## Background
A university teaching workshop runs a swarm course in which small robots shift loose soil for a model building site. It needs a set of tracked construction rovers, each with a dozer blade on the front. Students program them, drive them in a bed of dry sand and repair them between classes.

## Goals
- Push a heap of 0.2 kg with a force of 8 N, and hold the blade against that force at any height.
- Cut at least 4 mm below the tracks, and lift the blade at least 100 mm clear of the ground.
- Clear a strip wider than the rover's own tracks.
- Carry the same 0.2 kg on the raised blade over level ground without nosing over.
- Drive at 0.4 m/s or more on the flat.
- Push for 40 minutes on one charge. Students change the cells without tools.
- Notice a wall or another rover 1 m ahead while cutting.
- Leave at least two connections free for students' own sensors.

## Constraints
- Ten rovers a year.
- Each fits a storage bay 400 mm long, 250 mm wide and 200 mm high, with the blade in any position.
- At most 1.6 kg, so that a student can lift it out of the sand with one hand.
- Power comes from the NiMH AA cells that the workshop already charges.
- The workshop's fittings use M4 screws on an 8 mm grid. Its sensor leads end in six-contact modular plugs (6P6C). Both must fit.
- Dry, dusty sand, indoors.
- Parts and bought-in work should cost about 900 euros a rover, with tools spread over the first ten.
- The maker is a general machine and sheet-metal shop. It can pay for one simple mould at most, and one person assembles with hand tools.

**Design reasoning**

## What 8 N at the blade asks for

At 1.2 kg the rover weighs 11.8 N, so pushing with 8 N needs a grip of 0.68 between track and sand. Loose dry sand gives about 0.6, so 1.2 kg pushes only some 7 N. At the permitted 1.6 kg, 0.51 would do. I add 1 N for rolling, which makes 4.5 N a track.

The blade sets the second load case. Its edge cuts at ground level while its pivot sits above the tracks, so the push has a long lever. The third is a 0.2 kg heap on the raised edge, which tries to tip the rover over its front axles.

## Layout

| Choice | Taken | Alternative | Why it loses |
|---|---|---|---|
| Motors | One at the front left, one at the rear right | Both on one axis | With its tail plug each motor is 67 mm long, so a pair needs 134 mm where 112 mm is free. The blade would grow from 220 to about 242 mm, nearly all of the 250 mm |
| Track drive | Teeth | Friction | At an assumed friction of 0.3, an 18 N stall pull needs 11.5 N in the slack run at all times. Teeth need about 2 N |
| Lift | One servo, free pivot opposite | Two servos | A second servo adds cost and 60 g at the nose, and the two fight if their centres differ |
| Blade pivot | 137 mm up, above the tracks | Low, between the side beams | The torque would fall to a third, but the servo would sit in the sand that the blade throws up |
| Battery | Low, centred 46 mm behind the rover's middle | At the middle | See "Keeping the nose down" |
| Beams | Milled from flat bar | Own extrusion | A die for 50 short lengths a year does not fit 900 euros a rover |

The two running gears are the same set of pieces, one turned end for end.

## Tracks that pull in sand

Each track has 18 rubber links of 25.6 mm pitch, 30 mm wide, joined by 1.5 mm steel pins. One turn of a wheel takes up eight links. The wheel has 48 round gaps, and each link carries five moulded teeth and a saddle that sits on the rim. Lugs straddle the rim and keep the track on.

One turn moves the rover 8 × 25.6 = 205 mm, a mean radius of 32.6 mm. The idler axle slides in a slot, 2 mm in and 5 mm out, to take up slack.

The drive wheel sits on a hub on the gearmotor's 4 mm shaft. The motor plate lies on the outer face of the side beam, and the gearbox passes the beam in a notch. That brings the wheel's middle to 17 mm from the gearbox, which matters because the gearbox's own bush carries the wheel.

## What each axis needs and has

| Axis | Needs | Has |
|---|---|---|
| Each track | 4.5 N × 32.6 mm = 0.15 N m | 0.25 N m rated, 0.59 N m stall |
| Blade lift | 8 N × 142 mm = 1.14 N m, about 1.16 with the arms' weight | 1.24 N m, taken as 40% of the 3.1 N m stall |

The lift case is the lower end of travel, where the edge hangs furthest below the pivot.

## One servo, two arms

The arms stand 192 mm apart, 4 mm clear of the tracks. The servo drives the right one through a splined horn. The left one turns on a bronze bush and an M4 screw, in a bracket on the end of the cross bar. Two dowels under each bracket put the pivots in line.

The blade must therefore carry torque across to the left arm. A closed box behind its face does this, at about 40 N m/rad.

## Keeping the nose down

With the arm at full reach, the heap hangs 179 mm ahead of the front axles: 0.2 × 179 = 36 kg mm. I estimate the centre of mass at 36 mm behind those axles with the blade up, which gives 1.2 × 36 = 43 kg mm. That is for a steady pace: with the mass an estimated 70 mm up, braking at about 0.06 g uses up the difference. Moving the 178 g battery to the middle would shift the centre forward by 0.178 × 46 / 1.2 = 7 mm, and the margin would be gone. For the same reason the arms are milled out to channels, which saves about 33 g each.

## Power, boards and leads

Six AA cells give 7.2 V. Pushing takes an estimated 2.3 A, so 2.0 Ah last 52 minutes. A second pack would add 178 g for running time that the brief does not ask for. The holder slides out to the rear past a catch.

The controller has eight like ports, of which four are used: two for the motor driver, one for the servo's 6 V converter and one for the ultrasonic ranger. The ranger's eyes start 61 mm above ground; the blade's top is at 36 mm with its edge on the ground.

Flat six-core leads arch over the controller. Ties hold the right motor's leads off the track, and a clamp holds the servo's lead on the cross bar.

## Pieces and processes

| Pieces | Material | Process and what it asks |
|---|---|---|
| Side beams, cross beam, arms | 6061 | Sawn and milled from 8 × 24 mm section, one hole pattern |
| Wheels | 6061 | Slices of round bar; tooth gaps drilled, so the gaps are round |
| Drive hubs | 6061 | Turned |
| Idler axles, collars | Stainless 303 | Turned |
| Pivot bush | Phosphor bronze | Turned |
| Deck, cross bar | 6061 | Laser-cut, flat |
| Motor plates | 5052 | Laser-cut, flat |
| Angle and servo brackets | 5052 | Laser-cut and bent; critical holes drilled after bending |
| Track links | Natural rubber, 90 Shore A | Pressed in the one mould, 360 a year |
| Track pins | Stainless 304 | Cut wire |
| Blade, battery sleeve, lead clamp | PA12 | Printed in powder, no tool; the hollow blade has a 5 mm hole in each end of its box to let the powder out |
| Four boards | FR4 | Etched and soldered |

Motors, servo, horn, bearings, standoffs, connectors and screws are bought.

## Assembly and service

1. Screw the side beams to the cross beam, whose ends lie on milled ledges that put the four wheels in one plane.
2. Fit motors with plates and hubs, then the idler axles.
3. Pin each track round its two wheels on a flat fixture, slide it on, and fit wheel screws and collar. Draw the idler out 2 mm and tighten it.
4. Add the battery sleeve, then the deck with its cross bar and ranger, then the other boards and the servo on its bracket.
5. Centre the servo before fitting horn, arms and blade.
6. Plug in the leads and check them through the whole lift.

With the blade raised, a track comes off after two wheel screws and one collar.

## Check against the brief

| Target | Verdict |
|---|---|
| Push 8 N and 0.2 kg | Drives suffice, at 0.15 of 0.25 N m; grip is missed at 1.2 kg. Ballast low at the rear, within 1.6 kg, must be added to the model; grip in sand then to be tested |
| Hold at any height | 1.16 of 1.24 N m at the worst angle; the 1.24 is assumed from the stall torque, so long holding is to be tested |
| Cut 4 mm, lift 100 mm | Met: 5 mm; 124 mm under the arms |
| Strip wider than the tracks | Met: about 200 mm along the edge, between its rounded corners, against 176 mm |
| Carry 0.2 kg raised | To be tested; about 1.2 times the moment needed at a steady pace. Missed in harder braking than 0.06 g, until the ballast is in and the program slows the rover gently |
| 0.4 m/s | 0.63 m/s at the motors' 185 rpm; loaded speed to be tested |
| 40 minutes | 52 by estimate, to be tested |
| Cells changed without tools | Met: catch, plug and cells all work by hand |
| See 1 m ahead while cutting | View is clear; range to be tested |
| Two free connections | Met: four |
| 400 × 250 × 200 mm | About 360 × 220 × 182 mm from −24° to 60° of lift, battery lead included. Missed past about 77°, where the edge tops 200 mm and no stop holds the arm |
| 1.6 kg | Estimated at 1.2 to 1.4 kg; to be weighed |
| AA cells, M4 on 8 mm, 6P6C | Met: six AA bays, 4.3 mm holes 8 or 16 mm apart, 6P6C sockets |
| Dry sand | To be tested, once the motors' vents are covered |
| 900 euros | Not costed; served by bar stock, one servo, one mould and shared pieces. Mould, machining, boards and bought parts must be priced |
| One simple mould, hand tools | Only the links need a mould, its price still to be asked; the deck's clinch standoffs need the shop's press |

These weak spots stay open:

- The servo has only 7% in hand, and no brake or hard stop. It needs a stronger type of the same size, and the arm a stop at each end of its travel.
- Drive wheels hang on the gearbox bushes, and motors and servo are unsealed. The bushes' permitted load must be checked against 22 N in pushing and more at stall; the vents need dust covers.

I accept these two:

- A push at the blade's left end twists it by about 4 mm at the edge.
- A half-raised blade hides the view ahead.

One I do not accept: the port fuses do not reliably open on a jammed drive, and only the students' program cuts it, so a stalled motor or servo can get hot enough to burn a hand. Before release, the driver board and the servo board must each be changed to cut a jammed drive within 2 s whatever the program does, and be tested not to trip in hard pushing. The trip currents have yet to be worked out. In proportion to torque, pushing takes 0.15 / 0.59 × 2.7 = 0.7 A a motor, and holding the blade takes 1.16 / 3.1 × 2.7 = 1.0 A, against 2.7 A in a full stall. But a track motor jammed at half voltage draws only 1.35 A and still makes 1.35 × 3 = 4 W of heat, so a trip set just below the full stall would miss it. Until this is solved, safety in a jam is missed: the model still has both boards without this cut-off.

design.py (build123d, millimetres) builds the pieces and their assembly, and ends with product, the parts list, where each made piece names the folder of its shop programs. Its other words: bodies: what moves as one, the first standing still; joins: how the copies of a body hold; joints: a tree, each at 0 in the pose drawn; couples: gears, screws, belts and cables; rolls: how it runs on the floor; cables: drawn only; order: each copy with the way it comes from, and how far; show: about six seconds of the product at work; along: threaded on before the wire is fixed; digs: goes into the ground; in_place: wound, tied or threaded where it sits; yearly: how many are made in a year; spec: the ratings, loads, sizes and flows of such a product; drives: what moves each axis; tools: tool points with their payload. Part 1 of 2:

FILE: design.py
"""Tracked construction rover with a dozer blade. The blade faces -y; the rover's right is -x."""
from math import cos, radians, sin

from build123d import *


# ---- Beam system: M4 holes on an 8 mm grid
GRID = 8
M4, M3 = 4, 3
M4_HOLE, M3_HOLE = 4.3, 3.4
BEAM_W, BEAM_T, BEAM_L = 24, 8, 144
BEAM_PITCH = 2 * GRID
BEAM_HOLES = 9
GROOVE_W, GROOVE_DEPTH = 3.4, 6  # for thread-forming M4 screws; milled with plain flanks where an extrusion has ribs
EDGE_BREAK = 0.3
DOWEL_D, DOWEL_L, DOWEL_HOLE = 4, 6, 4.1  # ISO 2338, pressed into the cross bar; they put both pivot brackets in line

# ---- Track and wheels
LINK_PITCH, LINK_W = 25.6, 30
RUN_LINKS, WRAP_LINKS = 5, 4
LINKS = 2 * (RUN_LINKS + WRAP_LINKS)
WRAP_STEP = 180 / WRAP_LINKS
KNUCKLE_R, KNUCKLE_GAP = 2.05, 0.35
TONGUE_W, FORK_GAP = 12.6, 13.2
GROUSER_H, GROUSER_L, GROUSER_SLOPE = 3.3, 5.6, 1.6
STUD_R, STUD_H, STUD_PITCH, STUD_Y = 1.3, 0.8, 10, 8.5
LINK_HOLE, LINK_HOLE_PITCH = 4, 16
LUG, LUG_H, LUG_X, LUG_Y, LUG_DRAFT = 3.4, 4, 6, 7.5, 8  # the lugs straddle the rim
PIN_D, PIN_L, PIN_CHAMFER = 1.5, LINK_W, 0.2
PIN_GRIP_D, PIN_RUN_D, PIN_LEAD_IN = 1.3, 1.65, 0.4  # the fork grips the pin and the tongue turns on it
# The wheel is a sprocket for 8 links, 6 teeth to a link: coarse enough for a moulded pitch and for sand. The gaps are drilled round
WHEEL_D, WHEEL_W, LINK_TEETH, TOOTH_GAP_D = 57.7, 8, 6, 2.4
WHEEL_TEETH = 2 * WRAP_LINKS * LINK_TEETH
# Each link sits on the rim with a saddle, which keeps it from bending there, and five teeth. The links are 90 Shore A and stretch 0.07 mm a newton.
# 5 N spin a track on the ground: 0.35 mm of pitch, where a tooth finds its gap from 1 mm off. At the motor's stall, 18 N, one link's teeth alone take 0.2 MPa of shear.
SADDLE_W, SADDLE_L, TOOTH_D = 11, 19, 2.1
WHEEL_BORE, RIM_D, BOSS_D, SPOKE_W, SPOKES, WINDOW_R = 7.99, 52, 24, 8, 4, 2.5  # the bore grips the bearings
PIN_LINE_R = WHEEL_D / 2 + KNUCKLE_R
AXLE_Z = PIN_LINE_R + GROUSER_H + STUD_H
AXLE_Y = RUN_LINKS * LINK_PITCH / 2
TRACK_X = 73
WHEEL_IN, WHEEL_OUT = TRACK_X - WHEEL_W / 2, TRACK_X + WHEEL_W / 2

# ---- Frame
FRAME_IN, CROSS_Y, CROSS_HOLES, CROSS_TAP = 48, -8, 6, 8.5
REBATE, REBATE_L, REBATE_R = 0.8, 52, 5.5  # the cross beam lies on a ledge in each side beam, which sets the four wheels in one plane
CROSS_L = 2 * (FRAME_IN + REBATE)
FRAME_OUT = FRAME_IN + BEAM_T
FRAME_X = FRAME_IN + BEAM_T / 2
FRAME_Z = AXLE_Z + GRID
FRAME_TOP = FRAME_Z + BEAM_W / 2
NOTCH_R = 12.8  # the gearbox passes the side beam here
# The teeth drive, so the track needs no more than its slack taken out: the idler is drawn out 2 mm, which gives 2 N in each run.
TENSION_IN, TENSION_OUT, IDLER_END = 2, 5, 3  # the idler's travel in its slot, and what the beam is longer there
POST_Y, POST_L, POST_STUD, POST_TAP, HEX_AF = (8, -40), 30, 6, 7.1, 7

# ---- Drive: 25 mm gearmotor, two M3 at 17 mm, 7 mm boss, 4 mm shaft with a flat
GEARBOX_D, GEARBOX_L, CAN_D, CAN_L, TAIL_T = 25, 25, 24.4, 31, 1.6
VENT, VENT_AT = (8, 3, 1), 19  # a slot in either side of the can, from the gearbox
MOTOR_BOSS_D, MOTOR_BOSS_L, MOTOR_PITCH, MOTOR_TAP = 7, 2.5, 17, 4.5
SHAFT_D, SHAFT_PLAY, SHAFT_FLAT, SHAFT_L, SHAFT_FLAT_L, SHAFT_CHAMFER = 4, 0.03, 1.5, 12, 8, 0.6
TAIL_SOCKET, TAIL_SOCKET_AT, TAIL_PLUG = (7.5, 5.8, 7), 7, (5.7, 4, 7.5)  # JST XH, two poles
PLATE_T, PLATE_R, PLATE_EAR_R, PLATE_BORE = 3, 14, 6, 7.2
PLATE_BOLTS = ((-2 * GRID, 2 * GRID), (-4 * GRID, 0))  # from the motor's axis
PLATE_WINDOW, PLATE_WINDOW_D = (-19, 3), 12
CSK_D, CSK_SUNK = 6.72, 0.1  # ISO 10642 M3
# The plate lies on the beam's outer face, inside the track, so that the wheel's middle is 17 mm from the gearbox: dozing, 9 N put 0.15 N m on the shaft and 22 N on its bush.
MOTOR_X = FRAME_OUT
HUB_D, HUB_FLANGE_D, HUB_FLANGE, HUB_SPIGOT_D, HUB_SPIGOT, HUB_SET_AT, HUB_SET_L = 12, 24, 7, 7.95, 5, 5, 8
HUB_GAP = 1  # the hub runs clear of the motor plate and its screws
HUB_X = MOTOR_X + PLATE_T + HUB_GAP
HUB_SLEEVE = WHEEL_IN - HUB_FLANGE - HUB_X
HUB_DEPTH = MOTOR_X + SHAFT_L - HUB_X  # the shaft's end seats on the floor of the bore, which puts the wheel in line with the idler
HUB_PILOT_D, REAMER_SHORT = 3.8, 0.5

# ---- Idler: two flanged bearings MF84ZZ, 4 x 8 x 3
BEARING_D, BEARING_W, BEARING_FLANGE_D, BEARING_FLANGE, INNER_RING_D = 8, 3, 9.2, 0.6, 5.2
AXLE_D, AXLE_STUD, AXLE_THREAD, ABUT_D, ABUT_L, JOURNAL_D, JOURNAL_L, AXLE_FLAT_L = 8, 15, 8.5, 5.1, 0.6, 3.99, 16.4, 6
SPANNER_L = 5  # flats that hold the axle while its nut is tightened
AXLE_BODY = WHEEL_IN - BEARING_FLANGE - FRAME_OUT
COLLAR_D, COLLAR_W = 11, 6
COLLAR_X = WHEEL_OUT + BEARING_FLANGE

# ---- Deck
DECK_T, DECK_CORNER = 3, 3
DECK_Z = FRAME_TOP + POST_L
DECK_TOP = DECK_Z + DECK_T
DECK_REAR, DECK_FRONT, DECK_W, DECK_NOTCH = 45, -56, 70, (36, 9)
PRONG_W, TONGUE_DECK_W, TONGUE_FRONT = 12, 32, -98
DECK_WINDOWS = ((0, 11, 54, 36), (35, -16, 24, 36), (-35, -16, 24, 36), (2, -32, 38, 16))  # x, y, width, length
DECK_ROW_Y, DECK_ROW = -48, (-8, 0, 8, 16, 24, 32)
CLINCH_D = 7.1  # self-clinching M4 standoff, 8 or more from any edge

# ---- Cross bar and what it carries
BAR_Y, BAR_W, BAR_T, BAR_END = -88, 12, 4, 89
RISER_L = 22
BAR_Z = DECK_TOP + RISER_L
BAR_TOP = BAR_Z + BAR_T
REST_Y, REST_D = -28, 10  # from the bar: a nylon pad on a finger of the bar backs the motor terminals
BAR_HOLES = (-GRID, 0, GRID, *range(20, 77, GRID), *range(-68, -19, GRID))
ANGLE_T, ANGLE_W, ANGLE_LEG, ANGLE_ROWS, BEND_R = 2, 24, 27, (7, 15, 23), 2
CLAMP_X, CLAMP, CLAMP_LIP, CLAMP_WAY, CLAMP_WAY_X = -28, (20, 18, 8), 3, (4.6, 1), 7  # the way is 0.3 lower than the servo's lead

# ---- Lift
PIVOT_Y, PIVOT_Z = BAR_Y - GRID, BAR_TOP + ANGLE_ROWS[-1]
ARM_X, ARM_SLOPE, ARM_BORE = 96, 58, 8
ARM_POCKET, ARM_POCKET_R = (107, 21, 6), 5.5  # the arms are channels, to keep weight off the nose
ARM_IN, ARM_OUT = ARM_X - BEAM_T / 2, ARM_X + BEAM_T / 2
ARM_SPAN = (BEAM_HOLES - 1) * BEAM_PITCH
# The edge meets level ground at -17 degrees and cuts 5 mm deep at the lower end. There 8 N of push and the arms' weight ask 1.16 N m, the most in the range.
LIFT_DOWN, LIFT_UP = -24, 60
PIVOT_X = 91  # outer face of the pivot bracket
BUSH_D, BUSH_FLANGE_D, BUSH_FLANGE, BUSH_L, BUSH_BORE = 7.94, 11, 0.8, 9.4, 4.1
BUSH_LAND, BUSH_TIP_D = 2.5, 7.4  # the arm runs on a short land, and may lean 1.5 degrees on it
PIVOT_WASHER = (12, M4_HOLE, 1)  # ISO 7093
SPACER_D, SPACER_L = 9, 10
# Standard servo: case 40.5 x 20, ear holes 48 x 10, spline of 25 teeth on 5.9, M3 centre screw
SERVO_L, SERVO_W, SERVO_BELOW, SERVO_ABOVE, SERVO_OFFSET = 40.5, 20, 26.5, 10, 10.25
EAR_L, EAR_T, EAR_HOLES, EAR_HOLE, SERVO_BOSS_D, SERVO_BOSS = 53.6, 2.5, (48, 10), 4.2, 13, 2
SERVO_SEAMS, SEAM, GEAR_HUMP, EAR_RIB = (-21, -5), (0.4, 0.3), (9, 9, 1.4), (1.2, 3)  # the case's three parts; place, diameter and height of the hump over its gears; a rib on each ear
CASE_SCREWS, CASE_SCREW_D = (35, 14.5), 3.6
OUTPUT_D, OUTPUT_SHOULDER, OUTPUT_END, SPLINE_TEETH, SPLINE_TIP, SPLINE_ROOT, SPLINE_PLAY = 8, 12.5, 16, 25, 2.95, 2.65, 0.03
MOUNT_X, MOUNT_T, MOUNT_W, MOUNT_H, MOUNT_FOOT, MOUNT_BEND_R, MOUNT_PLAY = -70, 3, 42, 63, 18, 4, 0.3  # inner face, and sizes of the servo bracket
MOUNT_HOLE_X, MOUNT_BOLTS, MOUNT_DOWELS = -82, (2 * GRID, -2 * GRID), (GRID, -GRID)  # along the foot, from the pivot
MOUNT_COLUMN, MOUNT_ROWS = 16, 5  # a column of holes on either side of the servo
SERVO_X = MOUNT_X - MOUNT_T
HORN_D, HORN_T, HORN_HUB_D, HORN_SPLINE, HORN_WEB, HORN_RECESS_D, HORN_PILOT_D, HORN_PILOT = 24, 5, 10, 3.7, 1.3, 6, 7.95, 2
HORN_L = ARM_IN + SERVO_X - OUTPUT_SHOULDER
BLADE_W, BLADE_T, BLADE_CORNER, BLADE_BEVEL, BLADE_LAND = 220, 3, 11, 5, 1
BLADE_FACE = ((-78, -82), (-83, -99), (-91, -115))  # top, middle and edge, as y and z from the pivot
# A closed box runs behind the face from arm to arm, and takes the servo's torque across to the left arm.
BOX_CORNERS, BOX_ROOTS, BOX_WALL, BOX_END = ((118, -5), (134, -5)), (0.1, 0.8), 1.4, 3  # rear corners along and across the arm; shares of the way down the face
BLADE_SPACER = (8, M4_HOLE, 5)  # under each screw's head
INSERT_D, INSERT_L, INSERT_BOSS_D, INSERT_BOSS, DRAIN_D, DRAIN_AT = 5, 8, 10, 11, 5, (122.5, 0)  # heat-set M4 inserts, and a way out for the powder

# ---- Boards and battery
BOARD_T, BOARD_CORNER = 1.6, 3
VOLTS = 7.2
CONTROL_W, CONTROL_REAR, CONTROL_FRONT, CONTROL_POST = 66, 61, -35, 20
CONTROL_HOLES = ((-27, 37), (27, 37), (-12, -16), (12, -16))
CONTROL_Z = DECK_Z + CONTROL_POST
PORT_Y = (22, 6, -10, -26)
JACK_X, JACK, JACK_AXIS = -22, (10, 13, 9), 5  # PJ-063AH, the 8 A socket for a 5.5 x 2.1 barrel plug
JACK_LEGS, JACK_SLOT_W = ((0, -12, 0, 3), (0, -6, 0, 2.3), (-4.5, -5, 90, 2.5), (4.5, -5, 90, 2.5)), 1  # x, y from its mouth, angle and length of each leg's slot
JACK_PEG_Y, JACK_PEG_HOLE = -3, 1.6
ADAPTER_X, ADAPTER_Y, ADAPTER_POST = (-46, -2), (-52, -21), 8
ADAPTER_HOLES, ADAPTER_PORT_X, HEADER_AT = ((-40, -46), (-24.5, -46)), -11, (-32, -39)
ADAPTER_Z = DECK_Z + ADAPTER_POST
DRIVER_X, DRIVER_W, DRIVER_REAR, DRIVER_FRONT, DRIVER_T, DRIVER_GAP = 28, 34, 21, -45, 2, 3
DRIVER_Z = BAR_TOP + DRIVER_GAP
TERMINAL, TERMINAL_X, TERMINAL_Y, TERMINAL_PITCH, TERMINAL_ENTRY = (11, 12, 11), 7, -38, 5.08, 4
RANGER_W, RANGER_TAB_W, RANGER_TOP, RANGER_SHOULDER, RANGER_BOTTOM, RANGER_PORT_Y = 52, 28, 5.5, -7, -31, -30
EYE_D, EYE_L, EYE_X, EYE_Y, MESH_D, MESH_AT = 16, 12, 15, -18, 13, 10.5
RANGER_FACE_Y, RANGER_Z = BAR_Y - ANGLE_ROWS[-1], BAR_Z - ANGLE_ROWS[-1]
# Modular socket and plug, 6P6C (RJ25)
SOCKET, SOCKET_MOUTH, SOCKET_AXIS, SOCKET_DEPTH, PEG_D, PEG_HOLE, PEG_X, PEG_Y = (12.2, 13, 13), (9.8, 6.8), 5.9, 8.5, 2.2, 2.3, 6, -6
PLUG, LATCH_W = (9.6, 13.5, 6.6), 3.6
CONTACT_GRIP = 0.04  # by which a plug without a latch is tight
CELL_D, CELL_L, CELL_BAY, CELL_PITCH, CELLS = 14.3, 50.3, 14.8, 15.4, 6  # AA to IEC 60086
HOLDER, HOLDER_FLOOR, HOLDER_WALL, HOLDER_LIP = (58, 95, 14), 2, 1.5, 0.3
# The holder slides out of a sleeve toward the rear for a change of cells. It lies low and far back, against the weight of the blade.
HOLDER_X, HOLDER_Y, SLEEVE_WALL, SLEEVE_PLAY, SLEEVE_GRIP = 2 * GRID, 46, 1.2, 0.3, (22, 10)  # the grip is a finger's notch in the roof
SLEEVE_FOOT, SLEEVE_RIB, SLEEVE_PEG, SLEEVE_WINDOW = (32, 3), 2, (4, 3), (44, 54, -10)  # the window by width, length and place
CATCH_W, CATCH_L, CATCH_SLIT, CATCH_BARB, CATCH_RAMP, CATCH_TAB = 14, 22, 1, 0.8, 3, 6

TIE_W, TIE_T, TIE_HEAD, LEADS_R = 2.5, 1, 4.5, 1.3  # cable ties that keep the right motor's leads off the track
DECK_TIE_X, DECK_TIE_D, TIE_X, TIE_ANGLE = 20, 5.4, -12, 135  # through two holes of the deck, and round the motor

NUT_H, WASHER_T = 3.2, 0.8
X, Y, Z = Vector(1, 0, 0), Vector(0, 1, 0), Vector(0, 0, 1)
UP = (Align.CENTER, Align.CENTER, Align.MIN)
DOWN = (Align.CENTER, Align.CENTER, Align.MAX)


def at(x, y, z, up=Z, along=None):
    """The place of a piece whose own z points along up, and its own x along along."""
    return Plane((x, y, z), x_dir=along or (Y if abs(up.X) else X), z_dir=up).location


def both(*points):
    """The points and their mirror images across x = 0."""
    return [(side * x, *rest) for x, *rest in points for side in (-1, 1)]


def turned(profile):
    """A solid of revolution about z from corners (radius, z)."""
    with BuildPart() as body:
        with BuildSketch(Plane.XZ):
            Polygon(*profile, align=None)
        revolve(axis=Axis.Z)
    return body.part


def spline_outline(play=0.0):
    step = 360 / SPLINE_TEETH
    flanks = ((SPLINE_ROOT, -0.4), (SPLINE_TIP, -0.1), (SPLINE_TIP, 0.1), (SPLINE_ROOT, 0.4))
    return [((r + play) * cos(radians((k + f) * step)), (r + play) * sin(radians((k + f) * step))) for k in range(SPLINE_TEETH) for r, f in flanks]


# ================================================================ Frame
def beam(length, holes, longer=0, grooved=True):
    """An 8 x 24 beam along x with two rows of holes, and its groove in the upper face. It may be longer toward -x."""
    with BuildPart() as body:
        with Locations((-longer / 2, 0)):
            Box(length + longer, BEAM_W, BEAM_T)
        if grooved:
            with Locations((-longer / 2, 0, BEAM_T / 2)):
                Box(length + longer, GROOVE_W, GROOVE_DEPTH, align=DOWN, mode=Mode.SUBTRACT)
        with GridLocations(BEAM_PITCH, BEAM_PITCH, holes, 2):
            Hole(M4_HOLE / 2)
    return body.part


def idler_slot():
    with BuildSketch() as slot:
        with Locations((-AXLE_Y + (TENSION_IN - TENSION_OUT) / 2, -GRID)):
            SlotCenterToCenter(TENSION_IN + TENSION_OUT, M4_HOLE)
    return slot.sketch


def rebate_outline():
    with BuildSketch() as outline:
        with Locations((0, BEAM_W / 2 - BEAM_T)):
            RectangleRounded(REBATE_L, BEAM_W, REBATE_R, align=(Align.CENTER, Align.MIN))
    return outline.sketch


def make_side_beam():
    with BuildPart() as body:
        add(beam(BEAM_L, BEAM_HOLES, IDLER_END))
        with BuildSketch():
            add(idler_slot())
            with Locations((AXLE_Y - NOTCH_R, NOTCH_R - GRID)):
                RectangleRounded(2 * BEAM_W, 2 * BEAM_W, NOTCH_R, align=(Align.MIN, Align.MAX))
        extrude(amount=BEAM_T, both=True, mode=Mode.SUBTRACT)
        extrude(rebate_outline().moved(Pos(0, 0, BEAM_T / 2)), -REBATE, mode=Mode.SUBTRACT)
        with Locations(*[at(x, BEAM_W / 2, 0, Y) for x, in both(*[(y,) for y in POST_Y])]):
            Hole(M4 / 2, POST_TAP)
    return body.part


def make_cross_beam():
    with BuildPart() as body:
        add(beam(CROSS_L, CROSS_HOLES))
        with Locations(*[at(end * CROSS_L / 2, y, 0, X * end) for end in (-1, 1) for y in (-GRID, GRID)]):
            Hole(M4 / 2, CROSS_TAP)
    return body.part


def wrapped(*circles):
    """The outline of a band drawn round circles (x, y, radius), listed anticlockwise."""
    with BuildSketch() as outline:
        tangents = []
        for (x0, y0, r0), (x1, y1, r1) in zip(circles, circles[1:] + circles[:1]):
            with Locations((x0, y0)):
                Circle(r0)
            run = Vector(x1 - x0, y1 - y0)
            lean = (r0 - r1) / run.length
            out = run.normalized() * lean + run.normalized().cross(Z) * (1 - lean**2) ** 0.5
            tangents += [(x0 + r0 * out.X, y0 + r0 * out.Y), (x1 + r1 * out.X, y1 + r1 * out.Y)]
        Polygon(*tangents, align=None)
    return outline.sketch


def motor_plate_outline():
    with BuildSketch() as outline:
        add(wrapped((0, 0, PLATE_R), *[(x, y, PLATE_EAR_R) for x, y in PLATE_BOLTS]))
        with Locations(PLATE_WINDOW):
            Circle(PLATE_WINDOW_D / 2, mode=Mode.SUBTRACT)
    return outline.sketch


def make_motor_plate():
    """Its countersunk face, z = 0, looks toward the wheel; the other lies against side beam and gearbox."""
    with BuildPart() as body:
        extrude(motor_plate_outline(), PLATE_T, Z)
        Hole(PLATE_BORE / 2)
        with Locations(*PLATE_BOLTS):
            Hole(M4_HOLE / 2)
        with Locations(*[at(x, 0, 0, -Z) for x in (-MOTOR_PITCH / 2, MOTOR_PITCH / 2)]):
            CounterSinkHole(M3_HOLE / 2, CSK_D / 2 + CSK_SUNK, counter_sink_angle=90)
    return body.part


POST_HOLES = both(*[(FRAME_X, y) for y in POST_Y])
OUTER_RISERS, INNER_RISERS = both((FRAME_X, BAR_Y)), both((GRID, BAR_Y))
CLINCH_HOLES = (*CONTROL_HOLES, *ADAPTER_HOLES)


def make_deck():
    wing_rear, prong_front = POST_Y[0] + PRONG_W / 2, BAR_Y - PRONG_W / 2
    prong_in, prong_out = FRAME_X - PRONG_W / 2, FRAME_X + PRONG_W / 2
    half = [(DECK_NOTCH[0] / 2, DECK_REAR - DECK_NOTCH[1]), (DECK_NOTCH[0] / 2, DECK_REAR), (DECK_W / 2, DECK_REAR), (DECK_W / 2, wing_rear), (prong_out, wing_rear),
            (prong_out, prong_front), (prong_in, prong_front), (prong_in, DECK_FRONT), (TONGUE_DECK_W / 2, DECK_FRONT), (TONGUE_DECK_W / 2, TONGUE_FRONT)]
    with BuildPart() as body:
        with BuildSketch() as plan:
            Polygon(*half[::-1], *[(-x, y) for x, y in half], align=None)
            fillet(plan.vertices(), DECK_CORNER)
            for x, y, width, length in DECK_WINDOWS:
                with Locations((x, y)):
                    RectangleRounded(width, length, DECK_CORNER, mode=Mode.SUBTRACT)
            with Locations(*POST_HOLES, *OUTER_RISERS, *INNER_RISERS, *[(x, DECK_ROW_Y) for x in DECK_ROW], *both((GRID, BAR_Y + BEAM_PITCH), (FRAME_X, CROSS_Y))):
                Circle(M4_HOLE / 2, mode=Mode.SUBTRACT)
            with Locations(*CLINCH_HOLES):
                Circle(CLINCH_D / 2, mode=Mode.SUBTRACT)
        extrude(amount=DECK_T)
    return body.part


PIVOT_DOWELS = [(PIVOT_X - ANGLE_ROWS[0], PIVOT_Y + y) for y in (GRID, -GRID)]
DOWELS = [*[(MOUNT_HOLE_X, PIVOT_Y + y) for y in MOUNT_DOWELS], *PIVOT_DOWELS]
MOUNT_SCREWS = [(MOUNT_HOLE_X, PIVOT_Y + y) for y in MOUNT_BOLTS]


def make_cross_bar():
    """Runs out over the left track as the outrigger; a pad at either end carries a pivot bracket on two dowels."""
    front, rear = -BAR_W / 2, BAR_W / 2
    pad_rear, pad_front = MOUNT_SCREWS[0][1] - BAR_Y + rear, MOUNT_SCREWS[1][1] - BAR_Y + front
    pad_in, pad_out = MOUNT_HOLE_X + BAR_W / 2, MOUNT_HOLE_X - BAR_W / 2
    toe_in, toe_front = 2 * PIVOT_DOWELS[1][0] - BAR_END, PIVOT_Y - BAR_Y - ANGLE_W / 2
    finger_front, finger_in, finger_out = REST_Y + front, DRIVER_X - BAR_W / 2, DRIVER_X + BAR_W / 2
    with BuildPart() as body:
        with BuildSketch() as plan:
            Polygon((pad_out, pad_rear), (pad_out, pad_front), (pad_in, pad_front), (pad_in, front),
                    (finger_in, front), (finger_in, finger_front), (finger_out, finger_front), (finger_out, front),
                    (toe_in, front), (toe_in, toe_front), (BAR_END, toe_front), (BAR_END, rear), (pad_in, rear), (pad_in, pad_rear), align=None)
            fillet(plan.vertices(), BEND_R)
            with Locations(*[(x, 0) for x in BAR_HOLES], *[(x, y - BAR_Y) for x, y in MOUNT_SCREWS]):
                Circle(M4_HOLE / 2, mode=Mode.SUBTRACT)
            with Locations(*[(x, y - BAR_Y) for x, y in DOWELS]):
                Circle(DOWEL_D / 2, mode=Mode.SUBTRACT)
        extrude(amount=BAR_T)
    return body.part


def bent_angle(foot, upright, width, thickness, radius):
    """Sheet bent to an L along y: the foot on z = 0 toward +x, the upright against x = 0."""
    with BuildPart() as body:
        with BuildSketch(Plane.XZ) as section:
            Polygon((0, 0), (foot, 0), (foot, thickness), (thickness, thickness), (thickness, upright), (0, upright), align=None)
            fillet(section.vertices().sort_by_distance((0, 0))[0], radius + thickness)
            fillet(section.vertices().sort_by_distance((thickness, thickness))[0], radius)
        extrude(amount=width / 2, both=True)
        tips = body.edges().filter_by(Axis.Z).group_by(Axis.X)[-1] + body.edges().filter_by(Axis.X).group_by(Axis.Z)[-1]
        fillet(tips, BEND_R)
    return body.part


ANGLE_HOLES = [(row, column * GRID) for row in ANGLE_ROWS for column in (-1, 0, 1)]
ANGLE_DOWELS = [(ANGLE_ROWS[0], y) for y in (-GRID, GRID)]


def make_angle_bracket():
    with BuildPart() as body:
        add(bent_angle(ANGLE_LEG, ANGLE_LEG, ANGLE_W, ANGLE_T, BEND_R))
        with Locations(*[at(row, y, ANGLE_T) for row, y in ANGLE_HOLES if (row, y) not in ANGLE_DOWELS], *[at(ANGLE_T, y, row, X) for row, y in ANGLE_HOLES]):
            Cylinder(M4_HOLE / 2, ANGLE_T, align=DOWN, mode=Mode.SUBTRACT)
        with Locations(*ANGLE_DOWELS):
            Cylinder(DOWEL_HOLE / 2, ANGLE_T, align=UP, mode=Mode.SUBTRACT)
    return body.part


SERVO_WINDOW = (SERVO_W + 2 * MOUNT_PLAY, SERVO_L + 2 * MOUNT_PLAY, 1)
SERVO_MID = PIVOT_Z + SERVO_OFFSET - BAR_TOP
FOOT_HOLES = [(MOUNT_X - MOUNT_HOLE_X, y, DOWEL_HOLE if y in MOUNT_DOWELS else M4_HOLE) for y in (*MOUNT_BOLTS, *MOUNT_DOWELS, 0)]
EAR_SPOTS = [(a * EAR_HOLES[0] / 2, b * EAR_HOLES[1] / 2) for a in (-1, 1) for b in (-1, 1)]


def make_servo_bracket():
    with BuildPart() as body:
        add(bent_angle(MOUNT_FOOT, MOUNT_H, MOUNT_W, MOUNT_T, MOUNT_BEND_R))
        for x, y, d in FOOT_HOLES:
            with Locations((x, y)):
                Cylinder(d / 2, MOUNT_T, align=UP, mode=Mode.SUBTRACT)
        with BuildSketch(Plane.YZ):
            with Locations((0, SERVO_MID)):
                RectangleRounded(*SERVO_WINDOW)
                with GridLocations(2 * MOUNT_COLUMN, GRID, 2, MOUNT_ROWS):
                    Circle(M4_HOLE / 2)
            with Locations(*[(y, SERVO_MID + z) for z, y in EAR_SPOTS]):
                Circle(M3_HOLE / 2)
        extrude(amount=MOUNT_T, mode=Mode.SUBTRACT)
    return body.part


def make_lead_clamp():
    """A saddle that holds the servo's lead on the cross bar; its lip hangs over the bar's front edge."""
    width, length, height = CLAMP
    with BuildPart() as body:
        with BuildSketch(Plane.YZ):
            front, lip = BAR_W / 2 - length, -BAR_W / 2 - 0.3
            Polygon((front, -CLAMP_LIP), (lip, -CLAMP_LIP), (lip, 0), (BAR_W / 2, 0), (BAR_W / 2, height), (front, height), align=None)
        extrude(amount=width / 2, both=True)
        fillet(body.edges().group_by(Axis.Z)[-1], 2)
        with Locations((CLAMP_WAY_X, 0, CLAMP_WAY[1])):
            Box(CLAMP_WAY[0], 2 * length, height, align=DOWN, mode=Mode.SUBTRACT)
        Hole(M4_HOLE / 2 + 0.1)
    return body.part


SLEEVE_BOLTS, SLEEVE_PEGS = (both((GRID, CROSS_Y + y - HOLDER_Y)) for y in (-GRID, GRID))


def make_battery_sleeve():
    """Built under the holder's middle; z = 0 lies on the cross beam, with two pegs in its holes. A catch in the floor springs up behind the holder, and is pressed down to free it."""
    width, height = HOLDER[0] + 2 * SLEEVE_PLAY, HOLDER_FLOOR + CELL_D + SLEEVE_PLAY
    rear, front, toe = HOLDER[1] / 2, -HOLDER[1] / 2 - SLEEVE_WALL, CROSS_Y - BEAM_W / 2 - HOLDER_Y
    top, barb, (foot_w, foot_t) = height + 2 * SLEEVE_WALL, rear + SLEEVE_PLAY, SLEEVE_FOOT
    with BuildPart() as body:
        with BuildSketch(Plane.XZ.offset(-front)):
            RectangleRounded(width + 2 * SLEEVE_WALL, top, SLEEVE_WALL, align=(Align.CENTER, Align.MIN))
        extrude(amount=front - rear)
        with Locations((0, 0, SLEEVE_WALL)):
            Box(width, HOLDER[1], height, align=UP, mode=Mode.SUBTRACT)
        chamfer(body.faces().sort_by(Axis.Y)[-1].inner_wires()[0].edges().filter_by(Axis.Z), SLEEVE_WALL / 2)
        with Locations((0, toe)):
            Box(foot_w, front - toe, foot_t, align=(Align.CENTER, Align.MIN, Align.MIN))
        with BuildSketch(Plane.YZ.offset(-foot_w / 2), Plane.YZ.offset(foot_w / 2 - SLEEVE_RIB)):
            Polygon((toe, foot_t), (front, foot_t), (front, top), align=None)
        extrude(amount=SLEEVE_RIB)
        with BuildSketch():
            with Locations((0, SLEEVE_WINDOW[2])):
                RectangleRounded(*SLEEVE_WINDOW[:2], DECK_CORNER)
            with Locations(*both(((CATCH_W + CATCH_SLIT) / 2, rear))):
                SlotOverall(2 * CATCH_L, CATCH_SLIT, rotation=90)
        extrude(amount=SLEEVE_WALL, mode=Mode.SUBTRACT)
        with BuildSketch(Plane.YZ):
            Polygon((rear, 0), (barb + CATCH_TAB, 0), (barb + CATCH_TAB, SLEEVE_WALL), (barb + 1 + CATCH_RAMP, SLEEVE_WALL), (barb + 1, SLEEVE_WALL + CATCH_BARB),
                    (barb, SLEEVE_WALL + CATCH_BARB), (barb, SLEEVE_WALL), (rear, SLEEVE_WALL), align=None)
        extrude(amount=CATCH_W / 2, both=True)
        with BuildSketch(Plane.XY.offset(top)):
            with Locations((0, rear)):
                SlotOverall(SLEEVE_GRIP[0], 2 * SLEEVE_GRIP[1])
        extrude(amount=-SLEEVE_WALL, mode=Mode.SUBTRACT)
        with Locations(*SLEEVE_BOLTS):
            Hole(M4_HOLE / 2 + 0.1)
        with Locations(*SLEEVE_PEGS):
            Cylinder(SLEEVE_PEG[0] / 2, SLEEVE_PEG[1], align=DOWN)
        chamfer(body.edges().group_by(Axis.Z)[0], EDGE_BREAK)
    return body.part


# ================================================================ Running gear
def wheel_windows():
    with BuildSketch() as windows:
        Circle(RIM_D / 2)
        Circle(BOSS_D / 2, mode=Mode.SUBTRACT)
        with PolarLocations(0, SPOKES // 2, angular_range=180):
            Rectangle(WHEEL_D, SPOKE_W, mode=Mode.SUBTRACT)
        fillet(windows.vertices(), WINDOW_R)
    return windows.sketch


def make_wheel():
    with BuildPart() as body:
        with BuildSketch():
            Circle(WHEEL_D / 2)
            with PolarLocations(WHEEL_D / 2, WHEEL_TEETH):
                Circle(TOOTH_GAP_D / 2, mode=Mode.SUBTRACT)
            add(wheel_windows(), mode=Mode.SUBTRACT)
            with PolarLocations(GRID, SPOKES), Locations((0, 0), (GRID, 0)):
                Circle(M4_HOLE / 2, mode=Mode.SUBTRACT)
        extrude(amount=WHEEL_W)
        with Locations(at(0, 0, WHEEL_W), at(0, 0, 0, -Z)):
            CounterSinkHole(WHEEL_BORE / 2, WHEEL_BORE / 2 + EDGE_BREAK / 2, counter_sink_angle=90)
    return body.part


def make_drive_hub():
    c, flange, face = EDGE_BREAK, HUB_SLEEVE, HUB_SLEEVE + HUB_FLANGE
    end = face + HUB_SPIGOT
    with BuildPart() as body:
        add(turned([(SHAFT_D / 2 + c, 0), (HUB_D / 2 - c, 0), (HUB_D / 2, c), (HUB_D / 2, flange), (HUB_FLANGE_D / 2 - c, flange), (HUB_FLANGE_D / 2, flange + c),
                    (HUB_FLANGE_D / 2, face - c), (HUB_FLANGE_D / 2 - c, face), (HUB_SPIGOT_D / 2, face), (HUB_SPIGOT_D / 2, end - c), (HUB_SPIGOT_D / 2 - c, end),
                    (0, end), (0, HUB_DEPTH), (HUB_PILOT_D / 2, HUB_DEPTH), (HUB_PILOT_D / 2, HUB_DEPTH - REAMER_SHORT), (SHAFT_D / 2, HUB_DEPTH - REAMER_SHORT), (SHAFT_D / 2, c)]))
        with Locations((0, -GRID, face), (0, GRID, face)):
            Hole(M4 / 2, HUB_FLANGE)
        with Locations(at(0, 0, HUB_SET_AT, X)):
            Cylinder(M3 / 2, HUB_FLANGE_D, align=UP, mode=Mode.SUBTRACT)
    return body.part


def make_idler_axle():
    """z = 0 bears on the side beam; the stud ends in an M4 thread."""
    c, step, end = EDGE_BREAK, AXLE_BODY - ABUT_L, AXLE_BODY + JOURNAL_L
    with BuildPart() as body:
        add(turned([(0, -AXLE_STUD), (M4 / 2 - 0.5, -AXLE_STUD), (M4 / 2, 0.5 - AXLE_STUD), (M4 / 2, 0), (AXLE_D / 2 - c, 0), (AXLE_D / 2, c), (AXLE_D / 2, step - c),
                    (AXLE_D / 2 - c, step), (ABUT_D / 2, step), (ABUT_D / 2, AXLE_BODY), (JOURNAL_D / 2, AXLE_BODY), (JOURNAL_D / 2, end - c), (JOURNAL_D / 2 - c, end), (0, end)]))
        with Locations((SHAFT_FLAT, 0, end)):
            Box(AXLE_D, AXLE_D, AXLE_FLAT_L, align=(Align.MIN, Align.CENTER, Align.MAX), mode=Mode.SUBTRACT)
        with Locations(*both(((HEX_AF + AXLE_D) / 2, 0, step))):
            Box(AXLE_D, AXLE_D, SPANNER_L, align=DOWN, mode=Mode.SUBTRACT)
    return body.part


def make_collar():
    """The low boss at z = 0 touches the bearing's inner ring only."""
    c, end = EDGE_BREAK, ABUT_L + COLLAR_W
    with BuildPart() as body:
        add(turned([(SHAFT_D / 2, 0), (ABUT_D / 2, 0), (ABUT_D / 2, ABUT_L), (COLLAR_D / 2 - c, ABUT_L), (COLLAR_D / 2, ABUT_L + c), (COLLAR_D / 2, end - c),
                    (COLLAR_D / 2 - c, end), (SHAFT_D / 2, end)]))
        with Locations(at(0, 0, ABUT_L + COLLAR_W / 2, X)):
            Cylinder(M3 / 2, COLLAR_D, align=UP, mode=Mode.SUBTRACT)
    return body.part


HINGES = ((LINK_PITCH / 2, PIN_RUN_D, TONGUE_W), (-LINK_PITCH / 2, PIN_GRIP_D, LINK_W))


def make_track_link():
    """Pins along x in the plane z = 0, tread toward +z, the tongue at +y and the fork at -y."""
    hinge, r = LINK_PITCH / 2, KNUCKLE_R
    shoulder = hinge - r - KNUCKLE_GAP
    with BuildPart() as body:
        with BuildSketch(Plane.YZ) as section:
            with BuildLine():
                Line((0, -r), (hinge, -r))
                RadiusArc((hinge, -r), (hinge + r, 0), -r)
                Polyline((hinge + r, 0), (hinge + r, GROUSER_H), (hinge - GROUSER_L, GROUSER_H), (hinge - GROUSER_L - GROUSER_SLOPE, 0), (0, 0))
                mirror(about=Plane.YZ)
            make_face()
            fillet(section.vertices().group_by(Axis.Y)[-1].filter_by(lambda v: abs(v.X) > hinge), 1.2)
        extrude(amount=LINK_W / 2, both=True)
        with Locations((0, -shoulder, 0)):
            Box(FORK_GAP, LINK_PITCH, LINK_PITCH, align=(Align.CENTER, Align.MAX, Align.CENTER), mode=Mode.SUBTRACT)
        with Locations(*both((TONGUE_W / 2 + LINK_W / 2, shoulder, 0))):
            Box(LINK_W, LINK_PITCH, LINK_PITCH, align=(Align.CENTER, Align.MIN, Align.CENTER), mode=Mode.SUBTRACT)
        with BuildSketch(Plane.YZ):
            Rectangle(SADDLE_L, LUG_H + r, align=(Align.CENTER, Align.MAX))
            with Locations((0, -PIN_LINE_R)):
                Circle(WHEEL_D / 2, mode=Mode.SUBTRACT)
                with Locations(*[Rot(0, 0, (k - LINK_TEETH / 2) * 360 / WHEEL_TEETH) * Pos(0, WHEEL_D / 2) for k in range(1, LINK_TEETH)]):
                    Circle(TOOTH_D / 2)
        extrude(amount=SADDLE_W / 2, both=True)
        with BuildSketch(Plane.XY.offset(-r)):
            with GridLocations(2 * LUG_X, 2 * LUG_Y, 2, 2):
                Rectangle(LUG, LUG)
        extrude(amount=-LUG_H, taper=LUG_DRAFT)
        with Locations((0, 0, GROUSER_H + STUD_H - STUD_R)), GridLocations(STUD_PITCH, 2 * STUD_Y, 3, 2):
            Sphere(STUD_R)
        with Locations(*both((LINK_HOLE_PITCH / 2, 0))):
            Hole(LINK_HOLE / 2)
        for y, bore, width in HINGES:
            with Locations(*[at(side * width / 2, y, 0, X * side) for side in (-1, 1)]):
                CounterSinkHole(bore / 2, bore / 2 + PIN_LEAD_IN, counter_sink_angle=90)
    return body.part


def make_track_pin():
    with BuildPart() as body:
        Cylinder(PIN_D / 2, PIN_L)
        chamfer(body.edges().filter_by(GeomType.CIRCLE), PIN_CHAMFER)
    return body.part


# ================================================================ Lift
def arm_pocket():
    with BuildSketch() as pocket:
        RectangleRounded(*ARM_POCKET[:2], ARM_POCKET_R)
    return pocket.sketch


def make_arm():
    """The pivot is at the first pair of holes, toward -x."""
    with BuildPart() as body:
        add(beam(BEAM_L, BEAM_HOLES, grooved=False))
        extrude(arm_pocket().moved(Pos(0, 0, BEAM_T / 2)), -ARM_POCKET[2], mode=Mode.SUBTRACT)
        with Locations(at(-ARM_SPAN / 2, 0, -BEAM_T / 2, -Z), at(-ARM_SPAN / 2, 0, BEAM_T / 2)):
            CounterSinkHole(ARM_BORE / 2, ARM_BORE / 2 + EDGE_BREAK, counter_sink_angle=90)
    return body.part


def on_arm(along, across):
    """y and z from the pivot of a point so far down the arm, and so far toward its front edge."""
    a = radians(ARM_SLOPE)
    return -along * cos(a) - across * sin(a), -along * sin(a) + across * cos(a)


BLADE_BOLTS = [on_arm(ARM_SPAN, row) for row in (-GRID, GRID)]


def make_blade():
    """Built about the pivot. A hollow face with a bevelled edge, and behind it a box whose ends are screwed to the arms."""
    face = Edge.make_three_point_arc(*BLADE_FACE)

    def behind(share, depth):
        return face @ share + Z.cross(face % share) * depth

    bevel, ends = 1 - BLADE_BEVEL / face.length, (Plane.YZ.offset(-ARM_IN), Plane.YZ.offset(ARM_IN - INSERT_BOSS))
    with BuildSketch() as box:
        roots = [behind(share, BLADE_T - BOX_WALL) for share in (BOX_ROOTS[0], sum(BOX_ROOTS) / 2, BOX_ROOTS[1])]
        with BuildLine():
            ThreePointArc(*roots)
            Polyline(roots[0], *[on_arm(*corner) for corner in BOX_CORNERS], roots[2])
        make_face()
    with BuildPart() as body:
        with BuildSketch(Plane.YZ):
            with BuildLine():
                ThreePointArc(*BLADE_FACE)
                Polyline(face @ 1, behind(1, BLADE_LAND), behind(bevel, BLADE_T))
                ThreePointArc(behind(bevel, BLADE_T), behind(0.5, BLADE_T), behind(0, BLADE_T))
                Line(behind(0, BLADE_T), face @ 0)
            make_face()
        extrude(amount=BLADE_W / 2, both=True)
        with BuildSketch(Plane.XZ) as front:
            with Locations((0, BLADE_FACE[2][1] - 0.2)):
                Rectangle(BLADE_W + 0.2, BLADE_W, align=(Align.CENTER, Align.MIN))
            fillet(front.vertices().group_by(Axis.Y)[0], BLADE_CORNER)
        extrude(amount=BLADE_W, mode=Mode.INTERSECT)
        with BuildSketch(Plane.YZ):
            add(box.sketch)
        extrude(amount=ARM_IN, both=True)
        with BuildSketch(Plane.YZ):
            add(box.sketch)
            offset(amount=-BOX_WALL)
        extrude(amount=ARM_IN - BOX_END, both=True, mode=Mode.SUBTRACT)
        with BuildSketch(*ends):
            with Locations(*BLADE_BOLTS):
                Circle(INSERT_BOSS_D / 2)
        extrude(amount=INSERT_BOSS)
        with Locations(*[at(side * ARM_IN, y, z, X * side) for side in (-1, 1) for y, z in BLADE_BOLTS]):
            Cylinder(INSERT_D / 2, INSERT_L + 1, align=DOWN, mode=Mode.SUBTRACT)
        with Locations(at(0, *on_arm(*DRAIN_AT), X)):
            Hole(DRAIN_D / 2)
    return body.part


def make_pivot_bush():
    c = EDGE_BREAK
    return turned([(BUSH_BORE / 2, 0), (BUSH_FLANGE_D / 2, 0), (BUSH_FLANGE_D / 2, BUSH_FLANGE), (BUSH_D / 2, BUSH_FLANGE), (BUSH_D / 2, BUSH_FLANGE + BUSH_LAND),
                   (BUSH_TIP_D / 2, BUSH_L - c), (BUSH_TIP_D / 2 - c, BUSH_L), (BUSH_BORE / 2, BUSH_L)])


def tube(outside, bore, length, align=UP):
    with BuildPart() as body:
        Cylinder(outside / 2, length, align=align)
        Hole(bore / 2)
    return body.part


# ================================================================ Boards, bare
CONTROL_PORTS = [at(side * CONTROL_W / 2, y, BOARD_T, Z, Y * -side) for side in (-1, 1) for y in PORT_Y]
ADAPTER_PORT = at(ADAPTER_PORT_X, ADAPTER_Y[0], BOARD_T, Z, -X)
DRIVER_PORTS = [at(x, DRIVER_REAR, DRIVER_T) for x in (-GRID, GRID)]
RANGER_PORT = at(0, RANGER_PORT_Y, 0, -Z, X)
DRIVER_HOLES = both((GRID, 0))
RANGER_HOLES = [(column * GRID, 0) for column in (-1, 0, 1)]


def corners(xs, ys):
    return [(xs[0], ys[0]), (xs[1], ys[0]), (xs[1], ys[1]), (xs[0], ys[1])]


def board(outline, thickness, holes, ports):
    with BuildPart() as body:
        with BuildSketch() as plan:
            Polygon(*outline, align=None)
            fillet(plan.vertices(), BOARD_CORNER)
            with Locations(*holes):
                Circle(M4_HOLE / 2, mode=Mode.SUBTRACT)
            pegs = [(port * Pos(x, y)).position for port in ports for x, y in both((PEG_X, PEG_Y))]
            with Locations(*[(p.X, p.Y) for p in pegs]):
                Circle(PEG_HOLE / 2, mode=Mode.SUBTRACT)
        extrude(amount=thickness)
    return body.part


def make_controller_board():
    with BuildPart() as body:
        add(board(corners((-CONTROL_W / 2, CONTROL_W / 2), (CONTROL_FRONT, CONTROL_REAR)), BOARD_T, CONTROL_HOLES, CONTROL_PORTS))
        with BuildSketch():
            for x, y, angle, length in JACK_LEGS:
                with Locations((JACK_X + x, CONTROL_REAR + y)):
                    SlotOverall(length, JACK_SLOT_W, rotation=angle)
            with Locations((JACK_X, CONTROL_REAR + JACK_PEG_Y)):
                Circle(JACK_PEG_HOLE / 2)
        extrude(amount=BOARD_T, mode=Mode.SUBTRACT)
    return body.part


def make_servo_board():
    return board(corners(ADAPTER_X, ADAPTER_Y), BOARD_T, ADAPTER_HOLES, [ADAPTER_PORT])


def make_driver_board():
    return board(corners((-DRIVER_W / 2, DRIVER_W / 2), (DRIVER_FRONT, DRIVER_REAR)), DRIVER_T, DRIVER_HOLES, DRIVER_PORTS)


def make_ranger_board():
    half = [(RANGER_W / 2, RANGER_BOTTOM), (RANGER_W / 2, RANGER_SHOULDER), (RANGER_TAB_W / 2, RANGER_SHOULDER), (RANGER_TAB_W / 2, RANGER_TOP)]
    return board([*half, *[(-x, y) for x, y in half[::-1]]], BOARD_T, RANGER_HOLES, [RANGER_PORT])


# ================================================================ Bought units
MOTOR_L = GEARBOX_L + CAN_L
SHAFT_INSIDE = 8


def make_gearmotor():
    with BuildPart() as body:
        add(turned([(0, -MOTOR_L), (CAN_D / 2, -MOTOR_L), (CAN_D / 2, -GEARBOX_L - 1.5), (CAN_D / 2 - 1, -GEARBOX_L - 0.5), (CAN_D / 2 - 1, -GEARBOX_L), (GEARBOX_D / 2, -GEARBOX_L),
                    (GEARBOX_D / 2, 0), (MOTOR_BOSS_D / 2, 0), (MOTOR_BOSS_D / 2, MOTOR_BOSS_L), (SHAFT_D / 2 + 0.02, MOTOR_BOSS_L), (SHAFT_D / 2 + 0.02, -SHAFT_INSIDE), (0, -SHAFT_INSIDE)]))
        with Locations(*both((MOTOR_PITCH / 2, 0))):
            Cylinder(M3 / 2, MOTOR_TAP, align=DOWN, mode=Mode.SUBTRACT)
        with BuildSketch(*[Plane((0, side * CAN_D / 2, -GEARBOX_L - VENT_AT), x_dir=Z, z_dir=Y * side) for side in (-1, 1)]):
            SlotOverall(*VENT[:2])
        extrude(amount=VENT[2], both=True, mode=Mode.SUBTRACT)
    return body.part


def make_gearmotor_shaft():
    r = (SHAFT_D - SHAFT_PLAY) / 2
    with BuildPart() as body:
        add(turned([(0, 0.1 - SHAFT_INSIDE), (r, 0.1 - SHAFT_INSIDE), (r, SHAFT_L - SHAFT_CHAMFER), (r - SHAFT_CHAMFER, SHAFT_L), (0, SHAFT_L)]))
        with Locations((SHAFT_FLAT, 0, SHAFT_L - SHAFT_FLAT_L)):
            Box(SHAFT_D, SHAFT_D, SHAFT_L, align=(Align.MIN, Align.CENTER, Align.MIN), mode=Mode.SUBTRACT)
    return body.part


def make_gearmotor_tail():
    """The round connector board on the motor's end, with its socket."""
    with BuildPart() as body:
        Cylinder(CAN_D / 2, TAIL_T, align=UP)
        with Locations((0, TAIL_SOCKET_AT, TAIL_T)):
            Box(*TAIL_SOCKET, align=UP)
        with Locations((0, TAIL_SOCKET_AT, TAIL_T + 2)):
            Box(TAIL_PLUG[0] - CONTACT_GRIP, *TAIL_PLUG[1:], align=UP, mode=Mode.SUBTRACT)
    return body.part


def make_block(size):
    with BuildPart() as body:
        Box(*size, align=UP)
        chamfer(body.edges().group_by(Axis.Z)[0], EDGE_BREAK)
    return body.part


def make_bearing_outer():
    """The flange stands below z = 0, outside the wheel."""
    inside = INNER_RING_D / 2 + 0.05
    return turned([(inside + 0.6, -BEARING_FLANGE), (BEARING_FLANGE_D / 2, -BEARING_FLANGE), (BEARING_FLANGE_D / 2, 0), (BEARING_D / 2, 0), (BEARING_D / 2, BEARING_W - BEARING_FLANGE),
                   (inside, BEARING_W - BEARING_FLANGE), (inside, 0.2 - BEARING_FLANGE), (inside + 0.6, 0.2 - BEARING_FLANGE)])


def make_bearing_inner():
    with BuildPart() as body:
        add(tube(INNER_RING_D, SHAFT_D, BEARING_W))
        chamfer(body.edges().filter_by(GeomType.CIRCLE).group_by(SortBy.RADIUS)[0], 0.15)
    return body.part

def make_servo():
    """z = 0 is the underside of the ears; the output stands on the z axis."""
    with BuildPart() as body:
        with BuildSketch(Plane.XY.offset(-SERVO_BELOW)):
            with Locations((SERVO_OFFSET, 0)):
                RectangleRounded(SERVO_L, SERVO_W, 1.5)
        extrude(amount=SERVO_BELOW + SERVO_ABOVE)
        chamfer(body.edges().group_by(Axis.Z)[-1] + body.edges().group_by(Axis.Z)[0], 0.8)
        with BuildSketch(*[Plane.XY.offset(z) for z in SERVO_SEAMS]):
            with Locations((SERVO_OFFSET, 0)):
                Rectangle(EAR_L, EAR_L)
                RectangleRounded(SERVO_L - 2 * SEAM[1], SERVO_W - 2 * SEAM[1], 1.5, mode=Mode.SUBTRACT)
        extrude(amount=SEAM[0], mode=Mode.SUBTRACT)
        with Locations((SERVO_OFFSET, 0, -SERVO_BELOW)), GridLocations(*CASE_SCREWS, 2, 2):
            Cylinder(CASE_SCREW_D / 2, 1.5, align=UP, mode=Mode.SUBTRACT)
            with Locations((0, 0, 1.5)):
                Cone(CASE_SCREW_D / 4, CASE_SCREW_D / 2 - 0.2, 1, align=DOWN)
        with BuildSketch(Plane.XZ):
            with Locations((SERVO_OFFSET, EAR_T)):
                Polygon(*both((EAR_L / 2 - 1, 0)), *both((SERVO_L / 2, EAR_RIB[1]))[::-1], align=None)
        extrude(amount=EAR_RIB[0] / 2, both=True)
        with BuildSketch():
            with Locations((SERVO_OFFSET, 0)):
                RectangleRounded(EAR_L, SERVO_W - 1, 1.5)
            with Locations(*[(SERVO_OFFSET + x, y) for x, y in EAR_SPOTS]):
                Circle(EAR_HOLE / 2, mode=Mode.SUBTRACT)
        extrude(amount=EAR_T)
        with Locations((0, 0, SERVO_ABOVE)):
            Cylinder(SERVO_BOSS_D / 2, SERVO_BOSS, align=UP)
        with Locations((GEAR_HUMP[0], 0, SERVO_ABOVE)):
            Cylinder(GEAR_HUMP[1] / 2, GEAR_HUMP[2], align=UP)
        with Locations((0, 0, EAR_T)):
            Cylinder(OUTPUT_D / 2 + 0.03, OUTPUT_END, align=UP, mode=Mode.SUBTRACT)
    return body.part


OUTPUT_TAP = 7


def make_servo_output():
    with BuildPart() as body:
        with BuildSketch(Plane.XY.offset(EAR_T + 0.1)):
            Circle(OUTPUT_D / 2)
        extrude(amount=OUTPUT_SHOULDER - EAR_T - 0.1)
        with BuildSketch(Plane.XY.offset(OUTPUT_SHOULDER)):
            Polygon(*spline_outline(), align=None)
        extrude(amount=OUTPUT_END - OUTPUT_SHOULDER)
        with Locations((0, 0, OUTPUT_END)):
            Hole(M3 / 2, OUTPUT_TAP)
    return body.part


def make_horn():
    """z = 0 sits on the servo's shoulder; the arm goes on the pilot and is screwed to the flange."""
    c, flange, end, web = EDGE_BREAK, HORN_L - HORN_T, HORN_L + HORN_PILOT, HORN_SPLINE + HORN_WEB
    with BuildPart() as body:
        add(turned([(0, 0), (HORN_HUB_D / 2 - c, 0), (HORN_HUB_D / 2, c), (HORN_HUB_D / 2, flange), (HORN_D / 2 - c, flange), (HORN_D / 2, flange + c), (HORN_D / 2, HORN_L - c),
                    (HORN_D / 2 - c, HORN_L), (HORN_PILOT_D / 2, HORN_L), (HORN_PILOT_D / 2, end - c), (HORN_PILOT_D / 2 - c, end), (HORN_RECESS_D / 2, end), (HORN_RECESS_D / 2, web), (0, web)]))
        with BuildSketch():
            Polygon(*spline_outline(SPLINE_PLAY), align=None)
        extrude(amount=HORN_SPLINE, mode=Mode.SUBTRACT)
        Hole(M3_HOLE / 2)
        with Locations(*both((GRID, 0, HORN_L))):
            Hole(M4 / 2)
    return body.part


def make_socket():
    """Stands on the board at z = 0 with its mouth at y = 0, facing +y. The latch hooks behind the lip of the mouth."""
    roof = SOCKET_AXIS + SOCKET_MOUTH[1] / 2
    with BuildPart() as body:
        Box(*SOCKET, align=(Align.CENTER, Align.MAX, Align.MIN))
        with BuildSketch(Plane.XZ):
            with Locations((0, SOCKET_AXIS)):
                Rectangle(*SOCKET_MOUTH)
            with Locations((0, roof)):
                Rectangle(LATCH_W + 0.4, 2 * 1.8)
        extrude(amount=SOCKET_DEPTH, mode=Mode.SUBTRACT)
        with Locations((0, -1.5, roof)):
            Box(LATCH_W + 0.4, SOCKET_DEPTH - 1.5, 2.4, align=(Align.CENTER, Align.MAX, Align.MIN), mode=Mode.SUBTRACT)
        with Locations(*both((PEG_X, PEG_Y))):
            Cylinder(PEG_D / 2, BOARD_T, align=DOWN)
    return body.part


def make_plug():
    """Built in its socket's frame."""
    top, nose = SOCKET_AXIS + PLUG[2] / 2, -SOCKET_DEPTH
    with BuildPart() as body:
        with Locations((0, nose, SOCKET_AXIS)):
            Box(*PLUG, align=(Align.CENTER, Align.MIN, Align.CENTER))
        with BuildSketch(Plane.YZ):
            Polygon((nose, top), (nose + 1.5, top), (-1.6, top + 1.2), (4, top + 1.2), (4, top + 1.8), (-1.6, top + 1.8), (-1.6, top + 2.3), (-2.2, top + 2.3), (nose, top + 0.4), align=None)
        extrude(amount=LATCH_W / 2, both=True)
    return body.part


def make_terminal():
    """Two-pole screw terminal; the wires enter from -y."""
    with BuildPart() as body:
        Box(*TERMINAL, align=UP)
        chamfer(body.edges().filter_by(Axis.X).group_by(Axis.Z)[-1], 1)
        with Locations(*both((TERMINAL_PITCH / 2, 0, TERMINAL[2]))):
            Hole(1.6, 2)
        with Locations(*[at(x, y, z, -Y) for x, y, z in both((TERMINAL_PITCH / 2, -TERMINAL[1] / 2, TERMINAL_ENTRY))]):
            Box(3, 3, 5, align=DOWN, mode=Mode.SUBTRACT)
    return body.part


def make_transducer():
    r = EYE_D / 2
    return turned([(0, 0), (r, 0), (r, EYE_L - 0.6), (r - 0.6, EYE_L), (MESH_D / 2, EYE_L), (MESH_D / 2, MESH_AT), (0, MESH_AT)])


def make_transducer_mesh():
    with BuildPart() as body:
        Cylinder(MESH_D / 2, 0.5, align=UP)
    return body.part


BARREL_D, BARREL_L, GRIP_D, GRIP_L = 5.5, 9.5, 8, 10
HEADER, HEADER_PIN, SERVO_PLUG = (7.6, 2.5, 2.5), (0.64, 0.64, 6), (7.8, 2.6, 14)  # three pins at 2.54


def make_jack():
    """Mouth at y = 0, facing +y."""
    with BuildPart() as body:
        Box(*JACK, align=(Align.CENTER, Align.MAX, Align.MIN))
        fillet(body.edges().filter_by(Axis.Y).group_by(Axis.Z)[-1], 3)
        with Locations(at(0, 0, JACK_AXIS, Y)):
            Hole((BARREL_D - CONTACT_GRIP) / 2, BARREL_L)
    return body.part


def make_barrel_plug():
    return turned([(0, -BARREL_L), (BARREL_D / 2, -BARREL_L), (BARREL_D / 2, 0), (GRIP_D / 2, 0), (GRIP_D / 2, GRIP_L - 4), (2, GRIP_L), (0, GRIP_L)])


def make_header():
    with BuildPart() as body:
        Box(*HEADER, align=UP)
        with Locations((0, 0, HEADER[2])), GridLocations(2.54, 0, 3, 1):
            Box(*HEADER_PIN, align=UP)
    return body.part


def make_servo_plug():
    with BuildPart() as body:
        Box(*SERVO_PLUG, align=UP)
        with GridLocations(2.54, 0, 3, 1):
            Box(HEADER_PIN[0] - CONTACT_GRIP, *HEADER_PIN[1:], align=UP, mode=Mode.SUBTRACT)
    return body.part


CELL_Y = [(k - (CELLS - 1) / 2) * CELL_PITCH for k in range(CELLS)]
CELL_Z = HOLDER_FLOOR + CELL_D / 2


def make_cell_holder():
    """Open toward +z. Each bay has a tapered stud at either end, for the cell's plus and its minus."""
    width, length, height = HOLDER
    contact = (width - CELL_L) / 2 - HOLDER_WALL
    with BuildPart() as body:
        with BuildSketch():
            RectangleRounded(width, length, 2)
        extrude(amount=height)
        with BuildSketch(Plane.YZ):
            with Locations(*[(y, CELL_Z) for y in CELL_Y]):
                SlotOverall(CELL_BAY, CELL_D)
                Rectangle(CELL_D - 2 * HOLDER_LIP, height, align=(Align.CENTER, Align.MIN))
                Rectangle(CELL_BAY, CELL_D / 2, align=(Align.CENTER, Align.MAX))
        extrude(amount=width / 2 - HOLDER_WALL, both=True, mode=Mode.SUBTRACT)
        with Locations(*[at(side * CELL_L / 2, y, CELL_Z, X * side) for side in (-1, 1) for y in CELL_Y]):
            Cone(2, 3, contact, align=UP)
    return body.part


def make_cell():
    return turned([(0, 0), (CELL_D / 2 - 0.4, 0), (CELL_D / 2, 0.5), (CELL_D / 2, CELL_L - 1.7), (CELL_D / 2 - 0.4, CELL_L - 1.2), (2.55, CELL_L - 1.2), (2.55, CELL_L), (0, CELL_L)])


def make_tie(d):
    """Drawn tight round a rod of diameter d and a pair of leads on its +x side, with the tail cut off."""
    r = d / 2
    with BuildPart() as body:
        with BuildSketch():
            add(wrapped((0, 0, r + TIE_T), (r + LEADS_R, 0, LEADS_R + TIE_T)))
            with Locations((-r, 0)):
                Rectangle(TIE_HEAD, TIE_HEAD, align=(Align.MAX, Align.CENTER))
            add(wrapped((0, 0, r), (r + LEADS_R, 0, LEADS_R)), mode=Mode.SUBTRACT)
        extrude(amount=TIE_W / 2, both=True)
    return body.part


# ================================================================ Standard parts
def socketed(shape, top, key, depth):
    with BuildPart() as body:
        add(shape)
        with BuildSketch(Plane.XY.offset(top)):
            RegularPolygon(key / 2, 6, major_radius=False)
        extrude(amount=-depth, mode=Mode.SUBTRACT)
    return body.part


def shank(d, length):
    return [(0, -length), (0.38 * d, -length), (d / 2, 0.12 * d - length)]
